**Driverless pallet carrier, 2 t**

**Who needs it and why**
- We fit out one customer's warehouse. Pallets stand on the floor there and are fetched by hand truck over two shifts.
- We need a driverless floor-level carrier that runs its forks under a pallet, lifts it clear and takes it to the next station.
- Volume: 40 a year.

**Load and pallet**
- 2,000 kg, centred 600 mm from the fork heel.
- Euro pallet, 1,200 x 800 x 144 mm, entered from the short side. Each of the two openings is 100 mm high and 227.5 mm wide, with a 145 mm block between them.
- Carry the pallet at least 70 mm off the floor; lift it in 4 s or less.

**Site**
- Dry indoor concrete, 5 to 40 °C, with steps at joints of up to 5 mm.
- Ramps of 3 %, up to 10 m long, taken laden.
- Nowhere wider than the pallet (800 mm). Turns within a radius of 1.9 m.
- Empty mass below 750 kg, for the mezzanine.

**Duty**
- 80 pallets and 20 km a day; at least 1.1 m/s on straight runs.
- Stands at stations for at least 2 h a day in all. Nobody changes or plugs in a battery in normal work.
- 200,000 full-load lifts.

**People and service**
- Works among pedestrians, to ISO 3691-4.
- Staff can drive it by hand. A dead truck can set its load down and be cleared from the aisle.
- Our engineers commission it on site, so they must reach the electronics without lifting gear. It talks to our traffic control by radio.

**Cost**
- Parts and build below €30,000 each, with little money tied up in tooling.

**Design reasoning**

**What the pallet leaves me**

The load's centre sits 600 mm from the heel. With the heel 120 mm in front of the body's front wall, that is 720 mm out. A counterbalanced truck with its front axle at the wall would need 2,000 x 720 / 500 = 2,880 kg at 500 mm behind it. The limit is 750 kg, so the truck must stand on wheels under the load.

A hand truck's answer is rollers that swing down out of the forks. Each fork's rollers carry 10.2 kN. To rise 100 mm from under an 85 mm fork, an arm that swings 45° must be about 140 mm long, and with a 40 mm crank the push rod sees some 35 kN at the bottom of the stroke. I choose fixed legs on the floor instead, with forks that wrap over them and rise on one carriage. The forks stay level, and no linkage lifts the load.

The heights then stack up tightly. The lowered fork top is at 85 mm, 15 under the opening's roof. A 5 mm deck puts its underside at 80, the legs end at 79, and the rollers are 74 in diameter. Each fork is 180 wide on a 360 mm pitch, which leaves 17.5 mm to the middle block and 30 outside.

**Legs and rollers**

The rollers' line is 780 mm before the wall and the drive wheel 460 behind it. Of the payload, 2,000 x 1,180 / 1,240 = 1,903 kg goes to the rollers, and the truck adds about 180. One roller a leg would carry 1,040 kg against a rating of 850, so each leg gets two, at 520 kg each. Fixed in line, one of them would take everything at a floor joint. I pair them in a bogie that swings 5°; a 5 mm step over its 96 mm base needs 3°. At the stop a tread rises to 78.2 mm, still under the leg's top. The pivot lies 60 mm beyond the load's centre, so a load presses the drive wheel down.

Each leg is a box 64 deep, with 8 mm cheeks and 20 mm top and sole: 71,700 mm³. At the root that gives 10,200 x 780 / 71,700 = 111 MPa in S355. The payload's part is 102 MPa, and with ground welds of class 100 the life is 2 million x (100/102)³ = 1.9 million lifts.

**Holding a load that wants to tip**

The carriage runs on four 62 mm track rollers, 380 mm apart in height. The load's lever to the guides is 661 mm, so each roller takes 19,620 x 661 / 380 / 2 = 17.1 kN, and 17.7 with the carriage. On a 24 mm tread that is about 930 MPa of contact pressure. S355 starts to yield below the surface near 1.8 x 355 = 640, so the guide channels are milled from heat-treated 42CrMo4. The upper rollers pull away from the wall; three M12 bolts a side stand behind their travel, so little of this pull passes through the guides' welds.

For the lift I weigh a self-locking screw against a cylinder. At 20.7 kN and 40 mm/s, a screw of 30 % efficiency wants 2.8 kW. A bought 1.5 kW power pack does the same work, and its valve lowers the load by hand when the truck is dead. A 50 mm bore needs 111 bar for 2 t with the carriage. The relief valve is sealed at 125 bar, so a pallet much over 2.26 t stays down. At 4.7 l/min the rod moves at 40 mm/s. A burst valve sits in the cylinder's port. The backplate landing on the legs ends the stroke below, a bar on the wall ends it above.

**One wheel to drive and steer**

Two driven wheels steered by their speed difference would be simpler, but the leg rollers cannot swivel, and two fixed axles would scrub. One wheel in the body both drives and steers. Turned to 90°, it swings the truck about the rollers' line, and the bumper's corner sweeps 1.65 m. Two sprung castors steady the body with 300 N each.

The motor gives about 125 N m at the wheel (5 x 28 x 0.9), or 1,087 N rated and 2,174 peak, at 1.29 m/s. Starting 2,650 kg on 3 % at 0.2 m/s² takes 780 + 390 + 530 = 1,700 N. The motor stands still on the drive plate while the gearbox swivels below it through a jaw coupling, so no motor cable twists. Turning the 85 mm tyre on the spot takes about 0.6 x 4,900 x 0.03 = 88 N m; the steering motor gives 230 through 215:1. The seat of the slewing ring and the pilots of motor, reducer and encoder are machined in one set-up, which keeps the gears' centres.

**Energy between jobs**

Rolling takes 390 N, or 0.11 kWh per km at the tyre and about 0.2 from the store after losses. A lead-acid battery for 20 km would hold 5 kWh and weigh some 170 kg, which takes the truck to about 785 kg. Three lithium iron phosphate modules weigh 33 kg and hold 2.9 kWh, enough for about 11 km. They charge at each station with 60 A, through copper bars flush in a nylon block on the right wall. A day takes 4 kWh for travel and about 0.9 for electronics that draw some 55 W over two shifts; at 3 kW that is about 100 minutes.

**Building forty a year**

Cost steers this. Castings and press tools would never pay back, so chassis, legs and carriage are mostly laser-cut S355 plate, welded in jigs and powder coated. The shell is one bent 10 mm plate in S235 that is both frame and wall. Lids and panels are 2 mm sheet. The head's housing is printed in nylon: a mould at an assumed €20,000 over 200 heads would add €100 to each before any plastic. Pins and axles are turned from heat-treated bar. Wheels, gearboxes, motors, hydraulics and sensors are bought.

The deck is its fork's tension flange, so its heel is bevelled and welded right through to the backplate, with a rib behind to carry the pull on.

Assembly follows the weldments. Bogies go into the legs tail first, the drive module goes up under its bridge, and the cylinder is pinned to its foot. The carriage is lowered over the legs, and the guides slide over its rollers from the sides before they are bolted. Power pack, electronics and store follow. All controllers sit on one plate facing the rear window. The front lid lifts off the store with the control head in place. Cables run in rubber bushes; the fork sensors' lead hangs in a free loop, and the hose bends at 100 mm against a least radius of 75.

**Against the brief**

- 2,000 kg at 600 mm: met by calculation; 22.4 kN of lift against 20.7, and 9,810 x 600 / 45,500 = 129 MPa at each fork's heel in S355. A proof load is still to come.
- Pallet entry: met, 85 mm high in 100.
- Carrying height: met, 85 mm.
- Lift time: met, 2.5 s.
- Width: met, about 759 mm over the charging block and the screw heads.
- Turning radius: met, 1.65 m.
- Mass: estimated at 650 kg, to be weighed.
- Speed: met on straight runs, 1.29 m/s. Tight turns, hand driving and forks-first travel are held lower.
- Ramps: the start is met. Steady climbing takes 1,170 N, above the rated pull, so the 10 m climb leans on the motor's overload; heating to be tested.
- 5 mm steps: the bogies follow them with 3° of their 5°. A laden start with two rollers against a step would take about 2 x 5.1 x 0.58 = 5.9 kN, far above the peak pull, so the truck must cross steps rolling; to be tested. After a stop against a step, the controls must back it off 0.3 m and take the step at 0.25 m/s, under the 0.3 allowed forks first; this routine isn't in the model yet. At 0.2 m/s² that speed needs 0.16 m, and 0.2 m is left even if the first pair of rollers was already over. Lifting a pair by 5 mm takes 2 x 5,100 x 0.005 = 51 J; the laden truck brings 2,650 x 0.25² / 2 = 83, which leaves 32 for the knock. On a ramp the peak pull has 2,174 - 1,170 = 1,004 N to spare, which gives back 96 J over the 96 mm to the next pair.
- 20 km a day without battery work: about 100 of the 120 minutes, to be tested.
- 200,000 lifts: the leg roots have ample life. The deck's heel joint is the weak spot, at an estimated 270,000; to be tested.
- 5 to 40 °C: the vented panels suit a dry hall; the hot end is to be tested. For the cold end, the store's maker has to confirm 20 A of charge per module at 5 °C; a lower current would lengthen the 100 minutes.
- ISO 3691-4: missed at the fork end, the rest to be assessed. Nothing in the model detects people there: no safety scanner looks over the forks. I hold the truck to 0.3 m/s forks first, and pick and drop places must be marked as hazard zones, but at that speed 2.65 t can still crush a foot or pin someone. Before release the fork end needs safety-rated detection of people that stops the truck, with or without a pallet on, and is muted only while the forks run into a pallet; where it can see past the load has to be worked out, and it adds to the cost.
- Hand driving and access to the electronics: met, with a steering knob and thumb wings on the head, and a front lid of about 8 kg on four screws.
- Radio: a WLAN client and aerial are fitted; the protocol has to be agreed with the customer's traffic control and the link tried on site.
- Dead truck: the pump's hand valve lowers the load, and towing lugs are fitted; to be tried.
- Cost: not costed; bought units, weldments and build have to be priced against the €30,000 before release. Cut plate, printed housings and bought drive units serve it.

design.py (build123d, millimetres) builds the pieces and their assembly, and ends with product, the parts list, where each made piece names the folder of its shop programs. Its other words: bodies: what moves as one, the first standing still; joins: how the copies of a body hold; joints: a tree, each at 0 in the pose drawn; stops: copies that meet at the end of a range; couples: gears, screws, belts and cables; rolls: how it runs on the floor; cables: drawn only; order: each copy with the way it comes from, and how far; show: about six seconds of the product at work; along: threaded on before the wire is fixed; carries: the load of its use; yearly: how many are made in a year; spec: the ratings, loads, sizes and flows of such a product; drives: what moves each axis; tools: tool points with their payload; unit: two parts of one bought reducer or screw. Part 1 of 5:

FILE: design.py
"""Automated pallet carrier for 2 t: a steered drive wheel and two castors under a box body, and forks that lift over fixed legs."""

import math
from functools import cache

from build123d import *


# ---------------------------------------------------------------- sizes
# The forks point to -y; the bulkhead's front face is y = 0.
SIDES = (1, -1)  # right, left
LEAD_IN = 0.5  # chamfer at the mouth of a bore
EDGE_BREAK = 0.3  # chamfer that belt and brush leave on the cut edges that a hand meets, before the powder coat
WELD_PLAY = 0.2  # round a piece that is welded into a notch
CLEAR = {3: 3.4, 4: 4.5, 5: 5.5, 6: 6.6, 8: 9, 10: 11, 12: 13.5}  # ISO 273 medium
PITCH = {3: 0.5, 4: 0.7, 5: 0.8, 6: 1, 8: 1.25, 10: 1.5, 12: 1.75}

# Body
BODY_W, SKIRT, FRAME_TOP, BULKHEAD_T = 740, 20, 695, 10
SHELL_X, SHELL_Y, SHELL_T, SHELL_R = 366, 696, 10, 20  # outer faces of the wrap-round shell
INSIDE_X, INSIDE_Y = SHELL_X - SHELL_T, SHELL_Y - SHELL_T
SIDE_WINDOWS = ((300, 620, 390, 620), (300, 620, 180, 305))  # y0, y1, z0, z1
REAR_WINDOW = (-300, 300, 390, 625)  # x0, x1, z0, z1
MID_Y, MID_T, MID_TOP, MID_POST, MID_SILL = 248, 10, 680, 36, 545  # wall behind the energy store
BRIDGE_Z, BRIDGE_T = 337.5, 20  # the underside is the drive's mounting face
BRIDGE_TOP = BRIDGE_Z + BRIDGE_T
BEAM_W, BEAM_T, BEAM_TOP = 530, 20, 155  # backs the cylinder's foot
RAIL_W, RAIL_T = 120, 12  # carries the pedestal
STOP_BAR_L, STOP_BAR, STOP_BAR_Z = 604, 16, 591
LID_STOP_X, LID_STOP = 245, (56, 5, 6)
SKIRT_SEAM, SKIRT_BAR = 55, (6, 45)  # between the legs the bulkhead ends higher, and a bar closes the gap from behind
DRIVER_HOLE = 24  # lets a straight driver and an M12 head through
JACK_Y, JACK_NOTCH = 590, (60, 15)  # a toe jack's place in each side wall
SHACKLE_LUG, SHACKLE_HOLE = (56, 60, 12), 24  # reach, height, thickness; for a 1 t shackle
LIFTING_YS, LIFTING_Z, TOWING_X, TOWING_Z = (60, 400), 655, 200, 220

# Legs and load rollers
FORK_X = 180  # middle of each fork and leg
LEG_W, LEG_LOW, LEG_END = 110, 15, -880
LEG_TOP = 79  # higher than a load roller rises at the bogie's stop, so that a lowered deck lies on the leg before it can touch a tread
LEG_CHEEK_T, LEG_PLATE_T, LEG_PLATE_END = 8, 20, -691  # 110 MPa at the root with 2 t
LEG_BUTT_Y, LEG_END_T = -380, 15  # from half the root's moment on the top is thinner, and leaves room for the bogie's tails
NOSE_L, NOSE_T, NOSE_R = 70, 8, 17
LEG_WINDOW_Y, LEG_WINDOW, LEG_WINDOW_CORNER = -270, (56, 140), 10
LEG_WINDOW_DEPTH, LEG_WINDOW_FILLET = 5, 4  # the window is blind, so that the top plate carries on under it
LEG_GAP = LEG_W - 2 * LEG_CHEEK_T
ROLLER_D, ROLLER_W, ROLLER_CORE = 74, 80, 58  # each carries 520 kg with 2 t centred, and 800 with it 100 to one side
# Each pair of rollers rides in a bogie. Its pivot lies 60 beyond the load's centre, so that the load presses the drive wheel down
BOGIE_Y, BOGIE_Z, TANDEM, BOGIE_SWING = -780, ROLLER_D / 2, 96, 5
LINK_T, LINK_H, LINK_TAIL, LINK_SHIM = 6, 40, 100, 0.5
LINK_X = ROLLER_W / 2 + LINK_SHIM + LINK_T / 2
PIVOT_D, PIVOT_BUSH = 16, 18  # wrapped bush 16 x 18 x 8
AXLE_D, BEARING_OD, BEARING_W, SPACER_D = 20, 47, 14, 26  # ball bearing 6204
KEEPER_D, KEEPER_L, KEEPER_SLOT, KEEPER_SINK = 3, 10, 3.2, 1

# Guides
GUIDE_X, GUIDE_LOW, GUIDE_TOP = 269, 120, 590  # open side of the channel; ends of its flange
GUIDE_FOOT = 65  # the channel reaches on down behind the fork
CHANNEL_H, CHANNEL_FRONT = 40, 12
CHANNEL_WEB, CHANNEL_BACK, TRACK_GAP, TRACK_CORNER = 12, 27, 63, 2  # the thick back wall lies on the bulkhead and takes the back bolts
CHANNEL_W, CHANNEL_L = CHANNEL_BACK + TRACK_GAP + CHANNEL_FRONT, GUIDE_TOP - GUIDE_FOOT
FLANGE_W, FLANGE_T = 45, 15
GUIDE_Y = -CHANNEL_BACK - TRACK_GAP / 2
BOLT_X, BOLT_ZS = 335, [157 + 133 * k for k in range(4)]
BACK_BOLT_X, BACK_BOLT_ZS = 284, [465 + 50 * k for k in range(3)]  # in line with the upper roller's pull, over all of its travel
BACK_BOLT_THREAD, BACK_BOLT_DRILL = 16, (10.2, 21.5)
BACKING_W, BACKING_T = 80, 15

# Carriage, drawn 65 above its lowest place
FORK_LOWERED, STROKE, RAISED = 85, 100, 65
FORK_TOP = FORK_LOWERED + RAISED
FORK_W, FORK_L, FORK_H, DECK_T, DECK_INSET, HEEL = 180, 1150, 60, 5, 4, -120
FORK_UNDER, FORK_LOW = FORK_TOP - DECK_T, FORK_TOP - FORK_H
TAPER_AT, TAPER_OUT, TAPER_IN, TIP_ROUND, TIP_H = 810, 15, 4.5, 14, 15
FORK_SIDE_T, FORK_SIDE_R = 10, 20
WINDOW_AT, WINDOW_W, WINDOW_L = 455, 85, 205
STITCH_GAP, STITCH_ATS = (90, 4, 20), [120 + 200 * k for k in range(5)]  # length, depth and end radius of the gaps in the deck's seams; their middles from the heel
TIP_BEVEL, TIP_BEVEL_ANGLE = 3, 15  # height and slope of the lead-in round the tip
PLATE_W, PLATE_T, PLATE_LOW, SHOULDER, CROWN, ARCH = 630, 12, 112, 328, 458, 30
PLATE_BACK = HEEL + PLATE_T
OUTER_T, INNER_T, CHEEK_END = 20, 15, -910
CHEEK_OUT, CHEEK_IN = FORK_X + FORK_W / 2 - FORK_SIDE_T, FORK_X - FORK_W / 2 + FORK_SIDE_T  # faces against the fork sides
OUTER_BACK, INNER_BACK, INNER_TOP = -8, -14, 440
CROSSBAR_L, CROSSBAR_D, CROSSBAR_H, CARRIAGE_TOP = 500, 25, 40, 591
TRACK_D, TRACK_BORE, TRACK_W = 62, 25, 25  # track roller NUTR2562 X, with a cylindrical tread
TRACK_SHIFT = (TRACK_GAP - TRACK_D) / 2  # each roller lies on the wall that it loads
TRACK_SPOTS = ((GUIDE_Y - TRACK_SHIFT, 530), (GUIDE_Y + TRACK_SHIFT, 150))  # 17.7 kN on each at 2 t
PIN_SHANK, PIN_BEVEL, PIN_COLLAR_D, PIN_COLLAR, PIN_FILLET = 40, 5, 50, 5.5, 2.5
FILLET_RING_BORE, FILLET_RING_CHAMFER = 26, 2  # bridges the fillet and gives the roller its shoulder
PAD_D, PAD_T, PAD_SHANK, PAD_L = 34, 2.2, 12, 7
# None to six shims under each pad set 0.2 of play a side: they take up 3 either way in the weldments' width, and the guides' bolt holes what is left of a shim
PAD_SHIM_T, PAD_SHIMS = 0.5, 3
PAD_SCREW, PAD_SCREW_HEAD, PAD_SCREW_SUNK, PAD_THREAD, PAD_DRILL = (4, 20), 9, 1, 20.5, (3.3, 23)  # ISO 10642 M4
REAMER_HOLE = 28  # in line with the rod's pin, through all four cheeks
RIB_Z, RIB_W, RIB_T, WEB_T = 318, 40, 12, 10
HEEL_BEVEL, RIB_BEVEL = 4, 5  # 45 degree bevels toward the backplate, on a deck's top and on both faces of a rib, which the welds fill
KEEL_LOW, KEEL_YS = FORK_LOW - 10, (-260, -560)  # the cheeks are deeper at the heel
NOTCH_Z, NOTCH = 445, (10, 18)  # in the outer cheek's back edge, which reaches over the upper lift switch even when lowered; both switches stand above the store's modules
WIRE_TAB_Z, TAB_T = 380, 8
FORK_CLIP_YS, FORK_CLIP_Z, FORK_CLIP_HOLE, FORK_LEAD = [-200 - 170 * k for k in range(5)], 118, 6.5, 3.5
CHEEK_HOLE, CHEEK_HOLE_D = (-42, 190), 22  # cable way; an M8 plug passes
CONDUIT_D, CONDUIT_WALL, CROSS_CONDUIT_L = 15, 1.5, 100
CROSS_CONDUIT_AT = (PLATE_BACK + CONDUIT_D / 2, CHEEK_HOLE[1] - 3)
TIP_SENSOR, HEEL_SENSOR_X, SENSOR_Z = (159, -1150), 40, 130

# Lift cylinder and power pack
FOOT_Z, EYE_D, EYE_W, LUG_T, LUG_GAP, PIN_D = 135, 44, 30, 12, 31, 25
BORE, ROD_D, BARREL_D, CLOSED, PORT_AT, PORT_D = 50, 30, 62, 213, 38, 16.7  # port G3/8
ROD_OUT = RAISED + 2
ROD_PIN_Z = FOOT_Z + CLOSED + ROD_OUT
LIFT_BEAM_T, LIFT_LUG_H = 12, 56
CLIP_GROOVE, CLIP_SLOT = 23.9, 1.3  # DIN 471 25
CLIP_AT = LUG_GAP / 2 + LUG_T + 0.3
PORT_Z, HOSE_X, HOSE_Y = FOOT_Z + PORT_AT, 328, 34
HOSE_D, HOSE_BEND = 12, 100  # EN 857 1SC DN6, 225 bar, least radius 75
HOSE_THREAD, HOSE_NUT, HOSE_FERRULE, HOSE_BORE = 14, 17, (18.5, 35), 5  # swivel nut M14 x 1.5, 24 degree cone
STUD_L, STUD_IN, ELBOW_R = 10, 8.5, 25
ADAPTER_D, ADAPTER_L = 13.2, 84  # G1/4; it brings the pump's port down through the bridge to the side window
PACK, PACK_BLOCK, PACK_BRACKET_T = (281, 510, 430), 120, 6
PACK_FACE = PACK[0] - PACK_BLOCK / 2
PACK_FEET = [(PACK_FACE - 42, PACK[1] + s * 16) for s in SIDES]
PACK_SCREWS = [(PACK[1] + s * 16, PACK[2] + 15) for s in SIDES]
PACK_FLANGE, PACK_FLANGE_GRID = 6, 98  # motor and tank are screwed to the manifold

# Drive module
DRIVE_Y, WHEEL_D, WHEEL_W, HUB_D = 460, 230, 85, 190
AXLE_Z = WHEEL_D / 2
DRIVE_PLATE, DRIVE_PLATE_SHIFT, DRIVE_BOLT_GRID = (370, 310, 20), -20, (167.5, 137.5)
DRIVE_BOLTS = [(DRIVE_PLATE_SHIFT + i * DRIVE_BOLT_GRID[0], j * DRIVE_BOLT_GRID[1]) for i in (-1, 0, 1) for j in (-1, 0, 1) if i or j]
SLEW_BORE, SLEW_OD, SLEW_B, SLEW_PITCH, SLEW_PCI, SLEW_PCO, SLEW_N = 90, 210, 25, 147.5, 112, 187, 12
SLEW_SEAT, SLEW_FIT, SLEW_RELIEF, SINK_D, SINK = 7, SLEW_OD + 0.03, (162, 8.5), 14, 8.6  # the seat is 210 H7
SLEW_Z = BRIDGE_Z - DRIVE_PLATE[2] + SLEW_SEAT - SLEW_B
MODULE, RING_TEETH, PINION_TEETH, BACKLASH = 2, 123, 20, 0.1
GEAR_Z, GEAR_W, GEAR_BORE, GEAR_BOSS, GEAR_SPIGOT = 274, 18, 76, 134, 6
CENTRES, PINION_ANGLE = MODULE * (RING_TEETH + PINION_TEETH) / 2, 54 * 360 / RING_TEETH
PINION_X, PINION_Y = CENTRES * math.cos(math.radians(PINION_ANGLE)), CENTRES * math.sin(math.radians(PINION_ANGLE))
PINION_W, PINION_L, PINION_HUB, PINION_BORE, ENCODER_BORE = 20, 40, 30, 16, 12
PINION_Z = GEAR_Z - (PINION_W - GEAR_W) / 2
ZERO_R, ZERO_ANGLE = 113, 45  # zero switch and its target
ZERO_SPOT = (ZERO_R * math.cos(math.radians(ZERO_ANGLE)), ZERO_R * math.sin(math.radians(ZERO_ANGLE)))
GEARBOX_FLANGE, GEARBOX_SCREWS = 14, [(102 * math.cos(math.radians(a)), 102 * math.sin(math.radians(a))) for a in range(60, 301, 48)]
SPUR_RATIO, BEVEL_RATIO, LAY_X, REDUCER_RATIO = 4, 7, 70, 35
HUB_FACE, HUB_WEB, HUB_RECESS, HUB_PILOT, HUB_PCD = -22, 12, 164, 50, 72
MOTOR_W, MOTOR_H, MOTOR_FLANGE, MOTOR_SPIGOT, MOTOR_PCD, MOTOR_SHAFT = 130, 143.5, 10, 110, 145, 22  # 130 servo frame
BRAKE_D, BRAKE_H, BRAKE_PCD, BRAKE_BORE, BRAKE_HUB = 103, 49.8, 90, 19, (30, 20)
BRAKE_FLANGE, BRAKE_DISC, BRAKE_ARMATURE, BRAKE_GAP, BRAKE_SWITCH = 7, (79, 7), 6, 0.2, (20, 10, 16)
COUNTER_H, COUNTER_EARS, COUNTER_RING_Z = 24, 35, 10.5
# Jaw coupling of size 24: it bears 0.2 of offset between the fixed motor and the steered gearbox, whose fits allow 0.08, and its jaws still drive and brake without the spider
COUPLING_D, COUPLING_HUB, COUPLING_GAP, JAWS, JAW_ROOT, JAW_L, SPIDER_W, SPIDER_BORE = 55, 30, 18, 4, 36, 16, 14, 27
MOTOR_SHOULDER, MOTOR_SHAFT_L, MOTOR_KEY = 5, 50, 6  # from the flange; DIN 6885 6 x 6
COUPLING_Z = BRIDGE_Z - MOTOR_SHOULDER - COUPLING_HUB - COUPLING_GAP  # face of the gearbox's half
BRAKE_Z = BRIDGE_Z + MOTOR_H
STEER_W, STEER_H, STEER_GRID, REDUCER_H, REDUCER_PCD, REDUCER_PILOT = 60, 97, 49.5, 94.5, 76, 50  # 60 servo frame
ENCODER_PILOT, ENCODER_PCD, ENCODER_SHOULDER = 30, 52, 17

# Castors
CASTOR_X, CASTOR_Y, CASTOR_D, CASTOR_W, CASTOR_H, CASTOR_TRAIL = 248, 570, 100, 40, 150, 40
CASTOR_PLATE, CASTOR_GRID, SHIM_T, CASTOR_PAD_T, CASTOR_POST, CASTOR_WALL = (110, 135, 6), (80, 105), 2, 12, 60, 5
CASTOR_PAD_Z = CASTOR_H + SHIM_T

# Energy store and charging
STORE, STORE_Y, STORE_PITCH, POLE_Y, POLE_H = (194, 179, 270), 145, 198, 50, 8  # with its guard it ends below the guides' back bolts and the upper lift switch
TRAY_L, TRAY_W, TRAY_T, TRAY_LIP, TIE_X = 650, 198, 4, 32, 310
STORE_Z = LEG_TOP + TRAY_T
STORE_TOP = STORE_Z + STORE[2]
CLAMP, STRIP, STRIP_SQUEEZE, BUSBAR = (30, 16), (590, 30, 10), 3, (30, 5)  # the sponge strip gives more than the clamp bows, so it presses on all three modules
CLAMP_TOP = STORE_TOP + STRIP[2] - STRIP_SQUEEZE + CLAMP[1]
GUARD, MONITOR = (456, 140, 3), (-60, 80, STORE[2] + 10)
ISOLATOR_AT, ISOLATOR, ISOLATOR_CUP, ISOLATOR_GRID = (204, 600), (76, 120, 45), 60, (56, 100)  # in the right wall, above the store's poles
ISOLATOR_POLE_GRID = (36, 60)
# The station's sprung shoes stop 12 short of the wall, 8 clear of the bulkhead's edge. They meet the block half way up a ramp, and touch only nylon and bars.
BLOCK_AT, BLOCK_BODY, BLOCK_BOSS, BLOCK_GRID, BLOCK_INSERT = (374, 80), (320, 104, 22), (108, 82, 13), (160, 76), (6, 10)
RAMP_L, RAMP_ANGLE = 80, 14
CONTACT, CONTACT_PITCH, CONTACT_HOLES, CONTACT_PLAY = (126, 20, 10), 60, 80, 0.6
PILOT_BAR, PILOT_HOLES = (80, *CONTACT[1:]), 50  # between the two bars and shorter, so that it makes last and breaks first
SLEEVE_D, SLEEVE_BORE, SLEEVE_HOLE, SLEEVE_L = 10, 6.5, 10.4, BLOCK_BODY[2] + BLOCK_BOSS[2] - CONTACT[2]

# Electronics plate: middle (x, z), width, height and depth of each unit, and its sockets
PANEL_W, PANEL_LOW, PANEL_TOP, PANEL_T = 696, 366, 670, 6
PANEL_Y = MID_Y + MID_T + PANEL_T
PANEL_SCREWS = [(s * x, 523) for s in SIDES for x in (80, 225)]  # between the rows of units, in sight of the rear window
UPPER_ROW, LOWER_ROW = 605, 440
UNITS = {
    "Radio": ((-296, UPPER_ROW), (54, 100, 28), [(0, 20), (0, -20)]),
    "Vehicle computer": ((-193, UPPER_ROW), (130, 120, 50), [(x, z) for z in (28, -28) for x in (-42, 0, 42)] + [(-42, 0), (0, 0)]),
    "Converter": ((85, UPPER_ROW), (56, 120, 40), [(0, z) for z in (33, 11, -11, -33)]),
    "Charge switch": ((150, UPPER_ROW), (56, 110, 55), [(0, 26), (0, -26), (0, 0)] + [(x, z) for z in (13, -13) for x in (-17, 17)] + [(17, -32), (-17, 32)]),
    "Fuse block": ((256, UPPER_ROW), (130, 120, 40), [(x, z) for z in (30, -30) for x in (-48, -16, 16, 48)] + [(x, 0) for x in (-48, -16, 16)]),
    "Safety controller": ((-258, LOWER_ROW), (130, 120, 55), [(x, z) for z in (32, 0, -32) for x in (-48, -16, 16, 48)] + [(-32, 16), (0, 16), (32, 16), (0, -16), (32, -16), (-32, -16)]),
    "Steering drive": ((-115, LOWER_ROW), (120, 110, 40), [(x, z) for z in (25, -25) for x in (-40, 0, 40)] + [(-20, 12)]),
    "Horn": ((-20, LOWER_ROW), (44, 70, 25), [(0, 16)]),
    "Steering fuse": ((-20, LOWER_ROW + 71), (36, 60, 25), [(0, 9), (0, -9)]),
    "Traction drive": ((100, LOWER_ROW), (170, 135, 50), [(x, 35) for x in (-60, -20, 20, 60)] + [(x, -35) for x in (-60, 0, 60)]),
    "Main contactor": ((225, LOWER_ROW), (56, 100, 55), [(0, 26), (-12, -26), (0, 0), (12, -26)]),
    "Pump contactor": ((295, LOWER_ROW), (56, 100, 55), [(0, 26), (0, -26), (0, 0)]),
}
UNIT_BASE, UNIT_EAR, SOCKET_H = 3, 12, 10
BOARD_AT, BOARD, BOARD_GRID, BOARD_CORNER, STANDOFF_H = (-35, UPPER_ROW), (160, 100, 1.6), (150, 90), 3, 10
HEADER_H = 7.7  # Phoenix MCV 1,5, pitch 3.81, each with a coding of its own
# Headers of the input/output board: middle on the board and number of pins
HEADERS = {
    **{name: ((-63 + 18 * k, 42), 2) for k, name in enumerate(("supply", "stop loop", "valve", "pump", "horn", "front lamp", "right lamp", "left lamp"))},
    **{name: ((-60 + 20 * k, -42), pins) for k, (name, pins) in enumerate((("CAN", 3), ("head", 6), ("zero", 3), ("lift low", 3), ("lift high", 3), ("height", 3), ("forks", 5)))},
}

# Safety scanner and bumper
SCANNER, SCANNER_Y, SCANNER_Z, SCANNER_GRID = (102, 106, 97), 655, 160, (70, 60)
CRADLE_W, CRADLE_ZS, CRADLE_T, CRADLE_WING, CRADLE_GRID = 130, (100, 283), 3, 32, (168, 70)
SCANNER_MID = SCANNER_Z + SCANNER[2] / 2
BUMPER, BUMPER_Z, BUMPER_RAIL, BUMPER_XS, BUMPER_LEAD_X = (670, 150, 70), 57, 12, (-290, -90, 90, 290), -135  # its face stands 85 before the scanner's

# Covers
SHEET_T, LID_GAP = 2, 0.5
LID_TOP, LID_X, LID_FRONT, LID_REAR, LID_HEM, LID_SCREW_Z, LID_SLOPE = 745, 334, 55, 650, 672, 683, 45
LID_SEAM = 502  # before the head, so that the lid over store and electronics lifts straight off
LID_SCREW_YS, LID_SCREW_XS = (100, 440, 604), (-250, 250)
STIFFENER, STIFFENER_YS = (20, 20, 2, 650), (200, 350, LID_SEAM)  # the last is the rear lid's, and carries the seam
LAMP_D, LAMP_H, LAMP_DOWN, REAR_LAMP_X, LAMP_RIBS = 60, 38, 31, 305, 16
SIDE_PANEL, REAR_PANEL = (265, 655, 140, 660), (-322, 322, 360, 660)
SIDE_SCREWS = [(y, z) for y in (280, 640) for z in (155, 400, 645)]
REAR_SCREWS = [(x, z) for x in (-307, 0, 307) for z in (375, 645)]
REAR_STOP, REAR_KEY, REAR_RESET, REAR_SOCKET = (-200, 570), (170, 570), (110, 570), (235, 610)
BUTTON_HOLE = 22.3  # IEC 60947-5-1 panel hole
COVER_X, COVER_W, COVER_D, COVER_T, COVER_TOP, COVER_WING = 153, 124, 60, 1.5, 738, (23, 609, 690)
COVER_SCREWS = [(COVER_X + s * 75, z) for s in SIDES for z in (621, 675)]
SLIT_X, SLIT_LOW, SLIT_EYE, AERIAL_X, AERIAL_L, COVER_HOLE_Z = 146, 636, 5, 164, 112, 660
SHELF_Z, SHELF_T, WIRE_AT, GLAND_X = 538, 10, (142, -32), 178
RATING_AT, RATING, RATING_RIVETS, RIVET_HOLE = (290, 649.5), (100, 43, 1), 90, 2.1

# Head
HEAD_Y = 560
LID_STOP_BUTTON = (-98, 470)
PEDESTAL, PEDESTAL_WALL, PEDESTAL_TOP, CAP_T, WAY_D = 85, 4, 785, 6, 44
FOOT_PLATE, FOOT_GRID = (140, 110, 8), (116, 86)
POST, POST_WALL, POST_TOP = 60, 5, 857
HEAD_FLOOR, HEAD_RELIEF = 10, 6  # the chamfer under the housing's floor clears the 4 mm weld round the post
CHIN, WAIST, WAIST_ZS, BROW, HEAD_TOP, HOOD, HOOD_H, HEAD_WALL = (86, 86), (102, 104), (825, 850), (94, 100), 947, (100, 104), 37, 4
HEAD_SCREW_X, HEAD_SCREW_Z, HEAD_SCREW_SEAT = 7, 806, 45
BAR_D, BAR_HOLE, BAR_L, BAR_Z, COLLAR_D, COLLAR_L = 16, 16.2, 320, 845, 24, 18
WING_Z, WING_D, WING_L, WING_NECK, WING_SWING = 904, 32, 34, 14, 30
WING_SQUARE, WING_PLAY = 6, 0.1  # the throttle sensor takes a 6 mm square; the play is ground off the shaft
WING_SHAFT = WING_SQUARE - WING_PLAY
EYE_Z, BUTTON_Z, BUTTON_XS = 903, 868, (9, -30)
THROTTLE_X, THROTTLE, THROTTLE_EARS = 28, (20, 36, 32), 46
LIDAR_BASE, LIDAR_SCREWS = 16, 50
KNOB_Z, KNOB_D, KNOB_H, KNOB_SWING, KNOB_BARREL = 884, 40, 24, 90, (22, 24)  # steers the wheel by hand, on the head's rear face

UP, DOWN = (Align.CENTER, Align.CENTER, Align.MIN), (Align.CENTER, Align.CENTER, Align.MAX)
X, Y, Z = Vector(1, 0, 0), Vector(0, 1, 0), Vector(0, 0, 1)


# ---------------------------------------------------------------- helpers
def rounded_corners(points, radii):
    """For each corner of a path: where its arc starts, its middle and where it ends."""
    arcs = []
    for before, corner, after, radius in zip(points, points[1:], points[2:], radii):
        back, on = (before - corner).normalized(), (after - corner).normalized()
        half = math.radians(back.get_angle(on)) / 2
        reach = radius / math.tan(half)
        arcs.append((corner + back * reach, corner + (back + on).normalized() * (radius / math.sin(half) - radius), corner + on * reach))
    return arcs


def outline(*corners):
    """A face through the corners (u, v), or (u, v, radius) where one is rounded."""
    points, radii = [Vector(*c[:2]) for c in corners], [c[2] if len(c) > 2 else 0 for c in corners]
    arcs = rounded_corners([points[-1], *points, points[0]], radii)
    edges = [Edge.make_line(a[2], b[0]) for a, b in zip(arcs, arcs[1:] + arcs[:1]) if (a[2] - b[0]).length > 1e-6]
    face = Face(Wire(edges + [Edge.make_three_point_arc(*a) for a, r in zip(arcs, radii) if r]))
    return face if face.normal_at().Z > 0 else -face


def window(u0, u1, v0, v1, radius=0):
    return outline((u0, v0, radius), (u1, v0, radius), (u1, v1, radius), (u0, v1, radius))


def mirrored(*half):
    """The corners of a symmetric outline from those of its right half."""
    return [*half, *((-c[0], *c[1:]) for c in reversed(half))]


def holes(diameter, spots):
    return [Pos(*spot) * Face(Wire.make_circle(diameter / 2)) for spot in spots]


def grid(across, along, middle=(0, 0)):
    return [(middle[0] + i * across / 2, middle[1] + j * along / 2) for i in SIDES for j in SIDES]


def ring_of(diameter, count, first=0):
    angles = [math.radians(first + k * 360 / count) for k in range(count)]
    return [(diameter / 2 * math.cos(a), diameter / 2 * math.sin(a)) for a in angles]


def fold(edge, angle, span, thickness, radius):
    """One bend of a sheet, and the plane of the flange beyond it.
    edge lies on a face of the sheet: x along the bend, y onward, z out of the metal. A positive angle folds toward -z."""
    axis = Axis(edge.from_local_coords((0, 0, -radius - thickness if angle > 0 else radius)), edge.x_dir * (-1 if angle > 0 else 1))
    section = Face(Wire.make_polygon([edge.from_local_coords((u, 0, w)) for u, w in ((span[0], 0), (span[1], 0), (span[1], -thickness), (span[0], -thickness))]))
    turned = Axis((0, 0, 0), axis.direction)
    flange = Plane((edge.origin - axis.position).rotate(turned, abs(angle)) + axis.position, edge.x_dir, edge.z_dir.rotate(turned, abs(angle)))
    return Solid.revolve(section, abs(angle), axis), flange


def setback(angle, thickness, radius):
    return (radius + thickness) * math.tan(math.radians(angle) / 2)


def mouths(edges, diameter):
    """The round edges of a bore."""
    return edges.filter_by(GeomType.CIRCLE).filter_by(lambda e: abs(2 * e.radius - diameter) < 0.001)


def cut_edges(piece, thickness):
    """Where the beam's cuts meet the two faces of a sheet or plate. Round holes that a screw or a fitting covers are left out."""
    lengths = lambda face: [e.length for e in face.edges()]
    is_cut = lambda face: 2 * face.area < thickness * sum(lengths(face)) and any(abs(length - thickness) < 0.001 for length in lengths(face))
    edges = [e for face in piece.faces() if not is_cut(face) for e in face.edges()]
    return [e for e in edges if edges.count(e) == 1 and not (e.is_closed and e.radius < 20)]


def brushed(raw, thickness):
    """A piece of sheet or plate with its cut edges broken."""
    with BuildPart() as piece:
        add(raw)
        chamfer(cut_edges(piece.part, thickness), EDGE_BREAK)
    return piece.part


def brushed_hood(raw, thickness):
    """The same for a sheet whose bends meet in open corners. The break is drawn along the straight edges only"""
    wedges, flats = [], raw.faces().filter_by(GeomType.PLANE)
    for edge in cut_edges(raw, thickness):
        normals = [face.normal_at() for face in flats if edge in face.edges()]
        if edge.geom_type == GeomType.LINE and len(normals) == 2:
            wedges.append(Solid.extrude(Face(Wire.make_polygon([edge @ 0, *(edge @ 0 - n * EDGE_BREAK for n in normals)])), edge @ 1 - edge @ 0))
    with BuildPart() as hood:
        add(raw)
        add(wedges, mode=Mode.SUBTRACT)
    return hood.part


def gear_face(teeth):
    """Involute teeth of 20 degrees with a tooth on +x."""
    pitch = MODULE * teeth / 2
    base, tip, root = pitch * math.cos(math.radians(20)), pitch + MODULE, pitch - 1.25 * MODULE
    involute = lambda r: math.tan(a := math.acos(min(base / r, 1))) - a
    half = lambda r: (math.pi * MODULE / 2 - BACKLASH) / (2 * pitch) + involute(pitch) - involute(r)
    point = lambda r, a: Vector(r * math.cos(a), r * math.sin(a))
    step, low = 2 * math.pi / teeth, max(base, root + 0.3 * MODULE)
    foot, flank = half(low) + 0.22 * MODULE / root, [low + (tip - low) * f for f in (0, 0.15, 0.4, 0.7, 1)]
    edges = []
    for a in (k * step for k in range(teeth)):
        for s in SIDES:
            edges.append(Edge.make_spline([point(r, a + s * half(r)) for r in flank]))
            edges.append(Edge.make_three_point_arc(point(low, a + s * half(low)), point(root + 0.15 * MODULE, a + s * (0.7 * half(low) + 0.3 * foot)), point(root, a + s * foot)))
        edges.append(Edge.make_three_point_arc(point(tip, a - half(tip)), point(tip, a), point(tip, a + half(tip))))
        edges.append(Edge.make_three_point_arc(point(root, a + foot), point(root, a + step / 2), point(root, a + step - foot)))
    face = Face(Wire(edges))
    return face if face.normal_at().Z > 0 else -face


def turned(*profile):
    """Half the section of a round piece, from (diameter, z) corners, to revolve about z."""
    return Plane.XZ * outline(*((c[0] / 2, *c[1:]) for c in profile))


def at(point, axis=Z, across=None):
    """Places a piece with its z along axis."""
    return Plane(Vector(*point), across or (Y if abs(Vector(axis).X) > 0.9 else X), axis).location


def drilled(diameter, depth, point):
    """The room of a blind hole below z = 0, with the cone that a drill of this point angle leaves."""
    cone = diameter / 2 / math.tan(math.radians(point / 2))
    return Solid.revolve(turned((0, 0), (diameter, 0), (diameter, -depth), (0, -depth - cone)), 360, Axis.Z)


def unit_screws(name):
    """Two screws, or four on a wide unit, about its middle."""
    width, height, _ = UNITS[name][1]
    return grid(width - 20, height - UNIT_EAR) if width > 100 else [(0, s * (height - UNIT_EAR) / 2) for s in SIDES]


# Hole patterns that two pieces share
LIFT_SWITCHES, LIFT_SWITCH_NOSE = [(OUTER_T / 2 - CHEEK_OUT, NOTCH_Z + travel) for travel in (-RAISED, STROKE - RAISED)], BULKHEAD_T - OUTER_BACK - 2.5
RIVETS = [(RATING_AT[0] + s * RATING_RIVETS / 2, RATING_AT[1]) for s in SIDES]
HEIGHT_SCREWS = [(WIRE_AT[0] + s * 19, WIRE_AT[1]) for s in SIDES]
JUNCTION_AT = (195, PLATE_BACK + RIB_W / 2 + 2)
JUNCTION_SCREWS = [(JUNCTION_AT[0] + s * 18, JUNCTION_AT[1]) for s in SIDES]
BUSH_HOLE, BUSH_WALL, BUSH_TIGHT = 32, 2.5, 0.8
BRIDGE_WAYS, COVER_WAY = [(200, 375), (0, 660), (BUMPER_LEAD_X, 655)], (COVER_X + 7, COVER_HOLE_Z)  # charging, scanner, bumper; forks
OIL_WAY = (HOSE_X, PACK[1])
P_CLIP_T, P_CLIP_REACH = 1.2, 8  # band, and from the cable's side to the screw
CHARGE_CLIPS, LOOP_CLIP = [(290, 150), (260, 150)], (147, 350)  # x, z
CHARGE_CLIP_SCREWS, LOOP_CLIP_SCREW = [(x - 4 - P_CLIP_REACH, z) for x, z in CHARGE_CLIPS], (LOOP_CLIP[0] + 3 + P_CLIP_REACH, LOOP_CLIP[1])
CONTACT_SCREWS = grid(CONTACT_HOLES, CONTACT_PITCH) + [(s * PILOT_HOLES / 2, 0) for s in SIDES]  # the first two and the last carry the lugs
STEER_SPOT, ENCODER_SPOT = (PINION_X, PINION_Y), (PINION_X, -PINION_Y)
PILOTS = ((MOTOR_SPIGOT, (0, 0)), (REDUCER_PILOT, STEER_SPOT), (ENCODER_PILOT, ENCODER_SPOT))
SLEW_SCREWS, GEAR_SCREWS, MOTOR_SCREWS = ring_of(SLEW_PCO, SLEW_N), ring_of(SLEW_PCI, SLEW_N), ring_of(MOTOR_PCD, 4, 45)
REDUCER_SCREWS = [(STEER_SPOT[0] + x, STEER_SPOT[1] + y) for x, y in ring_of(REDUCER_PCD, 4)]
BRAKE_SCREWS = ring_of(BRAKE_PCD, 3, 90)
ENCODER_SCREWS = [(ENCODER_SPOT[0] + x, ENCODER_SPOT[1] + y) for x, y in ring_of(ENCODER_PCD, 3, 180)]
UNIT_SCREWS = [(middle[0] + x, middle[1] + z) for name, (middle, _, _) in UNITS.items() for x, z in unit_screws(name)]


# ---------------------------------------------------------------- chassis
def raw_bulkhead():
    with BuildPart() as bulkhead:
        with BuildSketch(Plane.XZ):
            add(window(-BODY_W / 2, BODY_W / 2, SKIRT, FRAME_TOP, 3))
            for s in SIDES:
                add(window(s * FORK_X - LEG_W / 2 - WELD_PLAY, s * FORK_X + LEG_W / 2 + WELD_PLAY, 0, LEG_TOP), mode=Mode.SUBTRACT)
                add(holes(CLEAR[12], [(s * BOLT_X, z) for z in BOLT_ZS] + [(s * BACK_BOLT_X, z) for z in BACK_BOLT_ZS]), mode=Mode.SUBTRACT)
            add(window(-FORK_X, FORK_X, 0, SKIRT_SEAM), mode=Mode.SUBTRACT)
            add(holes(30, [(0, PORT_Z)]), mode=Mode.SUBTRACT)  # oil line
            add(holes(BUSH_HOLE, [COVER_WAY]) + holes(4, [LOOP_CLIP_SCREW]), mode=Mode.SUBTRACT)
            add(holes(12, LIFT_SWITCHES), mode=Mode.SUBTRACT)  # M12 x 1
            add(holes(5, COVER_SCREWS), mode=Mode.SUBTRACT)
            add(holes(RIVET_HOLE, RIVETS), mode=Mode.SUBTRACT)
        extrude(amount=-BULKHEAD_T)
    return bulkhead.part


def make_bulkhead():
    return brushed(raw_bulkhead(), BULKHEAD_T)


def raw_shell():
    """Sides and rear of the body, bent from one plate."""
    with BuildPart() as shell:
        with BuildSketch(Plane.XY.offset(SKIRT)):
            add(outline(*mirrored((SHELL_X, SHELL_Y, SHELL_R + SHELL_T), (SHELL_X, BULKHEAD_T), (INSIDE_X, BULKHEAD_T), (INSIDE_X, INSIDE_Y, SHELL_R))))
        extrude(amount=FRAME_TOP - SKIRT)
        with BuildSketch(Plane.YZ):
            add([window(*w, 20) for w in SIDE_WINDOWS])
            add(window(JACK_Y - JACK_NOTCH[0] / 2, JACK_Y + JACK_NOTCH[0] / 2, 0, SKIRT + JACK_NOTCH[1], 5))
            add(holes(5, SIDE_SCREWS + [(y, LID_SCREW_Z) for y in LID_SCREW_YS]))
        extrude(amount=SHELL_X, both=True, mode=Mode.SUBTRACT)
        with BuildSketch(Plane.YZ):  # charging block and isolator, on the right only
            with Locations(BLOCK_AT):
                RectangleRounded(BLOCK_BOSS[0] + 1, BLOCK_BOSS[1] + 1, 4)
            add(holes(CLEAR[6], grid(*BLOCK_GRID, BLOCK_AT)))
            add(holes(ISOLATOR_CUP + 1, [ISOLATOR_AT]) + holes(CLEAR[5], grid(*ISOLATOR_GRID, ISOLATOR_AT)))
        extrude(amount=SHELL_X, mode=Mode.SUBTRACT)
        with BuildSketch(Plane.XZ.offset(-SHELL_Y)):
            add(window(*REAR_WINDOW, 20))
            add(window(-CRADLE_W / 2 - 4, CRADLE_W / 2 + 4, CRADLE_ZS[0] - 2, CRADLE_ZS[1] + 2, 3))
            add(holes(5, REAR_SCREWS + [(x, LID_SCREW_Z) for x in LID_SCREW_XS]))
            add(holes(6, grid(*CRADLE_GRID, (0, SCANNER_MID))))
            add(holes(CLEAR[6], [(x, BUMPER_Z) for x in BUMPER_XS]))
            add(holes(16, [(BUMPER_LEAD_X, BUMPER_Z)]))
        extrude(amount=SHELL_T, mode=Mode.SUBTRACT)
    return shell.part


def make_shell():
    return brushed(raw_shell(), SHELL_T)


def raw_mid_wall():
    with BuildPart() as wall:
        with BuildSketch(Plane.XZ):
            add(outline(*mirrored((INSIDE_X, SKIRT), (INSIDE_X, MID_TOP), (INSIDE_X - MID_POST, MID_TOP, 6), (INSIDE_X - MID_POST, MID_SILL, 20))))
            add(window(-90, 90, 110, 280, 30), mode=Mode.SUBTRACT)
            add(holes(BUSH_HOLE, [(HOSE_X, PORT_Z)]) + holes(4, CHARGE_CLIP_SCREWS), mode=Mode.SUBTRACT)
            add(holes(6, PANEL_SCREWS), mode=Mode.SUBTRACT)
            add(holes(DRIVER_HOLE, [(s * BACK_BOLT_X, z) for s in SIDES for z in BACK_BOLT_ZS if z < MID_SILL]), mode=Mode.SUBTRACT)
        extrude(amount=-MID_T)
    return wall.part


def make_mid_wall():
    return brushed(raw_mid_wall(), MID_T)


def make_drive_bridge():
    with BuildPart() as bridge:
        with BuildSketch():
            add(outline(*mirrored((INSIDE_X, MID_Y + MID_T), (INSIDE_X, INSIDE_Y - SHELL_R - 5), (INSIDE_X - SHELL_R - 5, INSIDE_Y))))
            with Locations((DRIVE_PLATE_SHIFT, DRIVE_Y)):
                RectangleRounded(2 * DRIVE_BOLT_GRID[0] - 32, 2 * DRIVE_BOLT_GRID[1] - 40, 20, mode=Mode.SUBTRACT)  # the motors stand through it
            add(holes(REDUCER_PCD + 18, [(PINION_X, DRIVE_Y + PINION_Y)]), mode=Mode.SUBTRACT)
            add(holes(CLEAR[12], [(x, DRIVE_Y + y) for x, y in DRIVE_BOLTS]), mode=Mode.SUBTRACT)
            add(holes(8, PACK_FEET), mode=Mode.SUBTRACT)
            add(holes(BUSH_HOLE, BRIDGE_WAYS + [OIL_WAY]), mode=Mode.SUBTRACT)
            add(holes(CLEAR[12], [(s * CASTOR_X, CASTOR_Y) for s in SIDES]), mode=Mode.SUBTRACT)  # vents of the castor posts
        extrude(amount=BRIDGE_T)
    return bridge.part


def raw_cross_beam():
    with BuildPart() as beam:
        Box(BEAM_W, BEAM_T, BEAM_TOP - LEG_TOP, align=(Align.CENTER, Align.MIN, Align.MIN))
    return beam.part


def make_cross_beam():
    return brushed(raw_cross_beam(), BEAM_T)


def make_backing_bar():
    """Behind the bulkhead; takes the guide bolts."""
    with BuildPart() as bar:
        with BuildSketch(Plane.XZ):
            add(window(GUIDE_X, GUIDE_X + BACKING_W + 3, GUIDE_FOOT, GUIDE_TOP, 8))
            add(holes(12, [(BOLT_X, z) for z in BOLT_ZS]), mode=Mode.SUBTRACT)
            add(holes(CLEAR[12], [(BACK_BOLT_X, z) for z in BACK_BOLT_ZS]), mode=Mode.SUBTRACT)
        extrude(amount=BACKING_T / 2, both=True)
    return bar.part


def make_skirt_bar():
    with BuildPart() as bar:
        Box(2 * FORK_X - LEG_W, *SKIRT_BAR, align=(Align.CENTER, Align.MIN, Align.MIN))
    return bar.part


def make_shackle_lug():
    """Four under the lid lift the truck, two on the rear wall tow it. x = 0 lies on the wall."""
    reach, high, thick = SHACKLE_LUG
    with BuildPart() as lug:
        with BuildSketch():
            add(outline((0, -high / 2), (reach, -high / 2, 24), (reach, high / 2, 24), (0, high / 2)))
            add(holes(SHACKLE_HOLE, [(reach / 2, 0)]), mode=Mode.SUBTRACT)
        extrude(amount=thick / 2, both=True)
    return lug.part


def make_stop_bar():
    with BuildPart() as bar:
        Box(STOP_BAR_L, STOP_BAR, STOP_BAR, align=(Align.CENTER, Align.MAX, Align.MIN))
    return bar.part


def make_lid_stop():
    with BuildPart() as stop:
        Box(*LID_STOP, align=(Align.CENTER, Align.MIN, Align.MIN))
    return stop.part


def make_foot_lug():
    reach = EYE_D / 2 + 2
    with BuildPart() as lug:
        with BuildSketch(Plane.YZ):
            add(outline((0, reach - 1), (GUIDE_Y - reach, reach - 1, 20), (GUIDE_Y - reach, -reach, 20), (0, -reach - 14)))
            add(holes(PIN_D, [(GUIDE_Y, 0)]), mode=Mode.SUBTRACT)
        extrude(amount=LUG_T / 2, both=True)
        chamfer(mouths(lug.edges(), PIN_D), LEAD_IN)
    return lug.part


def make_sensor_shelf():
    with BuildPart() as shelf:
        with BuildSketch():
            add(outline(*mirrored((COVER_W / 2, 0), (COVER_W / 2, -COVER_D, 4))))
            add(holes(27, [(WIRE_AT[0] - COVER_X, WIRE_AT[1])]), mode=Mode.SUBTRACT)
            add(holes(CLEAR[4], [(x - COVER_X, y) for x, y in HEIGHT_SCREWS]), mode=Mode.SUBTRACT)
            add(holes(12, [(GLAND_X - COVER_X, WIRE_AT[1])]), mode=Mode.SUBTRACT)  # M12 x 1.5
        extrude(amount=SHELF_T)
    return shelf.part


def make_head_rail():
    with BuildPart() as rail:
        with BuildSketch():
            Rectangle(2 * INSIDE_X, RAIL_W)
            Circle(WAY_D / 2, mode=Mode.SUBTRACT)
            add(holes(8, grid(*FOOT_GRID)), mode=Mode.SUBTRACT)
            # the driver's way to the rear drive bolts and to the power pack's feet
            add(holes(DRIVER_HOLE, [(x, DRIVE_Y + y - HEAD_Y) for x, y in DRIVE_BOLTS if y > 0]), mode=Mode.SUBTRACT)
            (x, y), half = PACK_FEET[0], DRIVER_HOLE / 2
            add(outline((x - half, -RAIL_W), (x + half, -RAIL_W), (x + half, y - HEAD_Y + half, 10), (x - half, y - HEAD_Y + half, 10)), mode=Mode.SUBTRACT)
        extrude(amount=-RAIL_T)
    return rail.part


def square_tube(width, height, wall, length):
    with BuildPart() as tube:
        with BuildSketch():
            RectangleRounded(width, height, 2 * wall)
            RectangleRounded(width - 2 * wall, height - 2 * wall, wall, mode=Mode.SUBTRACT)
        extrude(amount=length)
    return tube.part


def make_castor_post():
    return square_tube(CASTOR_POST, CASTOR_POST, CASTOR_WALL, BRIDGE_Z - CASTOR_PAD_Z - CASTOR_PAD_T)


def castor_seat(thickness, hole):
    with BuildPart() as seat:
        with BuildSketch():
            RectangleRounded(*CASTOR_PLATE[:2], 10)
            add(holes(hole, grid(*CASTOR_GRID)), mode=Mode.SUBTRACT)
        extrude(amount=thickness)
    return seat.part


def make_castor_pad():
    return castor_seat(CASTOR_PAD_T, 10)


def make_castor_shim():
    return castor_seat(SHIM_T, CLEAR[10])


def make_store_tray():
    with BuildPart() as tray:
        with BuildSketch(Plane.YZ):
            add(outline(*mirrored((TRAY_W / 2, 0, 2 * TRAY_T), (TRAY_W / 2, TRAY_LIP), (TRAY_W / 2 - TRAY_T, TRAY_LIP), (TRAY_W / 2 - TRAY_T, TRAY_T, TRAY_T))))
        extrude(amount=TRAY_L / 2, both=True)
        with Locations(*[(s * TIE_X, 0) for s in SIDES]):
            Hole(CLEAR[8] / 2)
    return tray.part


# ---------------------------------------------------------------- legs
def make_leg_cheek():
    with BuildPart() as cheek:
        with BuildSketch(Plane.YZ):
            add(window(LEG_END + NOSE_L, MID_Y, LEG_LOW, LEG_TOP))
            add(holes(PIVOT_BUSH, [(BOGIE_Y, BOGIE_Z)]), mode=Mode.SUBTRACT)
        extrude(amount=LEG_CHEEK_T / 2, both=True)
        chamfer(mouths(cheek.edges(), PIVOT_BUSH), LEAD_IN)
    return cheek.part


def leg_plate(start, end, thickness):
    with BuildPart() as plate:
        with BuildSketch():
            add(window(-LEG_GAP / 2, LEG_GAP / 2, start, end))
        extrude(amount=thickness)
    return plate.part


def make_leg_sole():
    return leg_plate(LEG_PLATE_END, MID_Y, LEG_PLATE_T)


def make_leg_top():
    with BuildPart() as top:
        add(leg_plate(LEG_BUTT_Y, MID_Y, LEG_PLATE_T))
        with BuildSketch(Plane.XY.offset(LEG_PLATE_T)):
            with Locations((0, LEG_WINDOW_Y)):
                RectangleRounded(*LEG_WINDOW, LEG_WINDOW_CORNER)
        extrude(amount=-LEG_WINDOW_DEPTH, mode=Mode.SUBTRACT)
        fillet(top.faces().filter_by(Plane.XY).sort_by(Axis.Z)[1].edges(), LEG_WINDOW_FILLET)
    return top.part


def make_leg_top_end():
    return leg_plate(LEG_PLATE_END, LEG_BUTT_Y, LEG_END_T)


def make_leg_nose():
    half = LEG_W / 2
    with BuildPart() as nose:
        with BuildSketch():
            add(outline(*mirrored((half, 0, NOSE_R + NOSE_T), (half, NOSE_L), (half - NOSE_T, NOSE_L), (half - NOSE_T, NOSE_T, NOSE_R))))
        extrude(amount=LEG_TOP - LEG_LOW)
    return nose.part


BOGIE_PINS = [(TANDEM / 2, AXLE_D), (-TANDEM / 2, AXLE_D), (0, PIVOT_D)]  # y from the pivot, diameter

def make_bogie_link():
    """y = 0 is the pivot. The tail lies between the leg's top and sole, which end its swing."""
    swing, half, end, root = math.radians(BOGIE_SWING), LINK_H / 2, TANDEM / 2 + LINK_H / 2, LEG_PLATE_END - BOGIE_Y - 4
    top = lambda y: (LEG_TOP - LEG_END_T - BOGIE_Z) / math.cos(swing) - y * math.tan(swing)
    sole = lambda y: (LEG_LOW + LEG_PLATE_T - BOGIE_Z) / math.cos(swing) + y * math.tan(swing)
    with BuildPart() as link:
        with BuildSketch(Plane.YZ):
            add(outline((-end, half, 12), (-end, -half, 12), (end - 4, -half, 12), (root, sole(root)), (LINK_TAIL, sole(LINK_TAIL)),
                        (LINK_TAIL, top(LINK_TAIL)), (root, top(root)), (end, half, 12)))
            for y, d in BOGIE_PINS:
                add(holes(d, [(y, 0)]), mode=Mode.SUBTRACT)
        extrude(amount=LINK_T / 2, both=True)
        chamfer(mouths(link.edges(), AXLE_D) + mouths(link.edges(), PIVOT_D), LEAD_IN)
        with Locations(*[(0, y, half) for y, _ in BOGIE_PINS]):
            Hole(KEEPER_D / 2, half)
    return link.part


def plain_pin(d, length):
    """A g6 pin with a lead-in at each end."""
    fit, half = d - 0.02, length / 2
    with BuildPart() as pin:
        revolve(turned((0, -half), (fit - 2 * LEAD_IN, -half), (fit, LEAD_IN - half), (fit, half - LEAD_IN), (fit - 2 * LEAD_IN, half), (0, half)), Axis.Z)
    return pin.part


def make_roller_axle():
    """It has a groove for the keeper screw of each link."""
    groove = AXLE_D - 2 * KEEPER_SINK
    with BuildPart() as axle:
        add(plain_pin(AXLE_D, 2 * LINK_X + LINK_T))
        for z in (-LINK_X, LINK_X):
            revolve(turned((groove, z - KEEPER_SLOT / 2), (AXLE_D, z - KEEPER_SLOT / 2), (AXLE_D, z + KEEPER_SLOT / 2), (groove, z + KEEPER_SLOT / 2)), Axis.Z, mode=Mode.SUBTRACT)
    return axle.part


def make_bogie_pin():
    """y is up. Each keeper screw stands on a flat, so that the pin's underside bears on the whole width of the link."""
    with BuildPart() as pin:
        add(plain_pin(PIVOT_D, LEG_W))
        with Locations(*[(0, PIVOT_D / 2, s * LINK_X) for s in SIDES]):
            Box(PIVOT_D, 2 * KEEPER_SINK, KEEPER_SLOT, mode=Mode.SUBTRACT)
    return pin.part


def make_middle_spacer():
    with BuildPart() as ring:
        Cylinder(SPACER_D / 2, ROLLER_W - 2 * BEARING_W, align=UP)
        chamfer(ring.edges().filter_by(GeomType.CIRCLE), 0.3)
        Hole(AXLE_D / 2 + 0.25)
    return ring.part


# ---------------------------------------------------------------- guides
BACK_BOLT_SPOTS = [(GUIDE_X + CHANNEL_H - BACK_BOLT_X, z - GUIDE_FOOT - CHANNEL_L / 2) for z in BACK_BOLT_ZS]


def make_guide_channel():
    """The right one; heat-treated, since each roller presses its track with 930 MPa. The web's back is y = 0, the track's middle x = 0, and the back wall is at +x.
    That wall is tapped at its upper end, where no roller bears on it."""
    back, half = TRACK_GAP / 2 + CHANNEL_BACK, TRACK_GAP / 2
    with BuildPart() as channel:
        with BuildSketch():
            add(window(back - CHANNEL_W, back, 0, CHANNEL_H))
            add(outline(*mirrored((half, CHANNEL_WEB, TRACK_CORNER), (half, CHANNEL_H))), mode=Mode.SUBTRACT)
        extrude(amount=CHANNEL_L / 2, both=True)
        chamfer(channel.faces().filter_by(Plane.XY).edges(), EDGE_BREAK)
        with Locations(*[at((back, y, z), X) for y, z in BACK_BOLT_SPOTS]):
            add([rod(12, -BACK_BOLT_THREAD, 0), drilled(*BACK_BOLT_DRILL, 118)], mode=Mode.SUBTRACT)
    return channel.part


def make_left_guide_channel():
    with BuildPart() as channel:
        mirror(make_guide_channel(), Plane.XY)
    return channel.part


def raw_guide_flange():
    """Welded beside the channel; its four bolts take the side thrust."""
    web = GUIDE_X + CHANNEL_H
    with BuildPart() as flange:
        with BuildSketch(Plane.XZ):
            add(outline((web, GUIDE_LOW), (web + FLANGE_W, GUIDE_LOW, 20), (web + FLANGE_W, GUIDE_TOP, 20), (web, GUIDE_TOP)))
            add(holes(CLEAR[12], [(BOLT_X, z) for z in BOLT_ZS]), mode=Mode.SUBTRACT)
        extrude(amount=FLANGE_T / 2, both=True)
    return flange.part


def make_guide_flange():
    return brushed(raw_guide_flange(), FLANGE_T)


# ---------------------------------------------------------------- carriage
def raw_backplate():
    crown_x = PLATE_W / 2 - (CROWN - SHOULDER) / math.tan(math.radians(ARCH))
    landing, leg_side = LEG_TOP + RAISED, FORK_X - LEG_W / 2  # the tongue in each notch lands on its leg
    notch = [(CHEEK_IN - WELD_PLAY, PLATE_LOW), (CHEEK_IN - WELD_PLAY, FORK_UNDER), (leg_side, FORK_UNDER), (leg_side, landing), (CHEEK_OUT - OUTER_T - WELD_PLAY, landing),
             (CHEEK_OUT - OUTER_T - WELD_PLAY, FORK_UNDER), (CHEEK_OUT + WELD_PLAY, FORK_UNDER), (CHEEK_OUT + WELD_PLAY, PLATE_LOW)]
    with BuildPart() as plate:
        with BuildSketch(Plane.XZ):
            add(outline(*mirrored(*notch, (PLATE_W / 2, PLATE_LOW, 30), (PLATE_W / 2, SHOULDER, 60), (crown_x, CROWN, 100))))
            add(holes(12, [(HEEL_SENSOR_X, SENSOR_Z)]), mode=Mode.SUBTRACT)  # M12 x 1 for the pallet sensor
        extrude(amount=-PLATE_T)
    return plate.part


def make_backplate():
    return brushed(raw_backplate(), PLATE_T)


KEEL = [(CHEEK_END, FORK_LOW), (KEEL_YS[1], FORK_LOW), (KEEL_YS[0], KEEL_LOW)]


def raw_outer_cheek():
    """An L: the upright carries two track rollers, the foot stiffens the fork."""
    stop, seat, neck = STOP_BAR_Z - (STROKE - RAISED), CARRIAGE_TOP - CROSSBAR_H, -STOP_BAR - 10
    with BuildPart() as cheek:
        with BuildSketch(Plane.YZ):
            add(outline(*KEEL, (OUTER_BACK, KEEL_LOW, 30), (OUTER_BACK, stop), (neck, stop, 6), (neck, CARRIAGE_TOP, 10), (PLATE_BACK + CROSSBAR_D, CARRIAGE_TOP),
                        (PLATE_BACK + CROSSBAR_D, seat), (PLATE_BACK, seat), (PLATE_BACK, FORK_UNDER), (CHEEK_END, FORK_UNDER)))
            add(window(OUTER_BACK - NOTCH[0], NOTCH[0], NOTCH_Z - NOTCH[1] / 2, NOTCH_Z + NOTCH[1] / 2, 6), mode=Mode.SUBTRACT)
            add(holes(PIN_SHANK + WELD_PLAY, TRACK_SPOTS) + holes(REAMER_HOLE, [(GUIDE_Y, ROD_PIN_Z)]), mode=Mode.SUBTRACT)
        extrude(amount=OUTER_T / 2, both=True)
    return cheek.part


def make_outer_cheek():
    return brushed(raw_outer_cheek(), OUTER_T)


def raw_inner_cheek():
    with BuildPart() as cheek:
        with BuildSketch(Plane.YZ):
            add(outline(*KEEL, (INNER_BACK, KEEL_LOW, 30), (INNER_BACK, INNER_TOP), (PLATE_BACK, INNER_TOP), (PLATE_BACK, FORK_UNDER), (CHEEK_END, FORK_UNDER)))
            add(holes(CHEEK_HOLE_D, [CHEEK_HOLE]) + holes(REAMER_HOLE, [(GUIDE_Y, ROD_PIN_Z)]), mode=Mode.SUBTRACT)
            add(holes(FORK_CLIP_HOLE, [(y, FORK_CLIP_Z) for y in FORK_CLIP_YS]), mode=Mode.SUBTRACT)
        extrude(amount=INNER_T / 2, both=True)
    return cheek.part


def make_inner_cheek():
    return brushed(raw_inner_cheek(), INNER_T)


def make_crossbar():
    with BuildPart() as bar:
        Box(CROSSBAR_L, CROSSBAR_D, CROSSBAR_H, align=(Align.CENTER, Align.MIN, Align.MAX))
        chamfer(bar.edges(), EDGE_BREAK)
    return bar.part


def make_lift_beam():
    with BuildPart() as beam:
        with BuildSketch(Plane.XZ):
            add(window(-CHEEK_IN, CHEEK_IN, -LIFT_LUG_H / 2, LIFT_LUG_H / 2))
        extrude(amount=LIFT_BEAM_T)
    return beam.part


def make_rod_lug():
    with BuildPart() as lug:
        with BuildSketch(Plane.YZ):
            add(window(PLATE_BACK, INNER_BACK - LIFT_BEAM_T, -LIFT_LUG_H / 2, LIFT_LUG_H / 2))
            add(holes(PIN_D, [(GUIDE_Y, 0)]), mode=Mode.SUBTRACT)
        extrude(amount=LUG_T / 2, both=True)
        chamfer(mouths(lug.edges(), PIN_D), LEAD_IN)
    return lug.part


def rib_blank():
    """Ties the two cheeks of a fork together; the lower one carries the deck's pull on behind the backplate."""
    with BuildPart() as rib:
        with BuildSketch():
            add(window(CHEEK_IN + INNER_T, CHEEK_OUT - OUTER_T, 0, RIB_W))
            add(holes(4, [(x, y - PLATE_BACK) for x, y in JUNCTION_SCREWS]), mode=Mode.SUBTRACT)
        extrude(amount=RIB_T / 2, both=True)
    return rib.part


def make_carriage_rib():
    with BuildPart() as rib:
        add(rib_blank())
        chamfer(rib.edges().filter_by(Axis.X).group_by(Axis.Y)[0], RIB_BEVEL)
    return rib.part


def make_carriage_web():
    """Closes backplate, ribs and cheeks to a box, which takes the inner cheek's moment out to the track rollers."""
    with BuildPart() as web:
        with BuildSketch(Plane.XZ):
            add(window(CHEEK_IN + INNER_T, CHEEK_OUT - OUTER_T, FORK_UNDER, RIB_Z + RIB_T))
        extrude(amount=WEB_T / 2, both=True)
    return web.part


def make_wire_tab():
    with BuildPart() as tab:
        with BuildSketch():
            add(outline((CHEEK_IN + INNER_T - WIRE_AT[0], -12), (10, -12, 8), (10, 12, 8), (CHEEK_IN + INNER_T - WIRE_AT[0], 12)))
            Circle(2, mode=Mode.SUBTRACT)
        extrude(amount=-TAB_T)
    return tab.part


def deck_edges(hand):
    """Heel, start of the taper and tip of a deck's outer and inner edge."""
    half, nose = FORK_W / 2 - DECK_INSET, FORK_L - TIP_ROUND - TAPER_AT
    return [[Vector(s * half, 0), Vector(s * half, -TAPER_AT), Vector(s * (half - nose * math.tan(math.radians(taper))), TIP_ROUND - FORK_L)]
            for s, taper in ((hand, TAPER_OUT), (-hand, TAPER_IN))]


def tip_arc(hand):
    (*_, outer), (*_, inner) = deck_edges(hand)
    return Edge.make_three_point_arc(outer, (outer + inner) / 2 - Y * TIP_ROUND, inner)


def bevel_path(hand):
    """The foot of the tip's bevel, which runs on straight past both corners."""
    arc, past = Pos(0, 0, DECK_T / 2 - TIP_BEVEL) * tip_arc(hand), 3 * TIP_ROUND
    return Wire([Edge.make_line(arc @ 0 - (arc % 0) * past, arc @ 0), arc, Edge.make_line(arc @ 1, arc @ 1 + (arc % 1) * past)])


def deck_blank(hand):
    """A deck as it is cut from the plate, from the middle of its heel."""
    (outer, inner), (long, deep, radius) = deck_edges(hand), STITCH_GAP
    with BuildPart() as deck:
        with BuildSketch():
            with BuildLine():
                Polyline(*inner[::-1], *outer)
                add(tip_arc(hand))
            make_face()
            add(window(-WINDOW_W / 2, WINDOW_W / 2, -WINDOW_AT - WINDOW_L, -WINDOW_AT, 5), mode=Mode.SUBTRACT)  # over the inner load roller
            for heel, knee, tip in (outer, inner):
                for reach in STITCH_ATS:
                    along = (knee - heel if reach < TAPER_AT else tip - knee).normalized()
                    with Locations(at(knee + along * (TAPER_AT - reach) / along.Y, Z, along)):
                        with Locations((0, math.copysign(radius + 1 - deep, heel.X))):
                            RectangleRounded(long + radius, 2 * (radius + 1), radius, mode=Mode.SUBTRACT)
        extrude(amount=DECK_T / 2, both=True)
    return deck.part
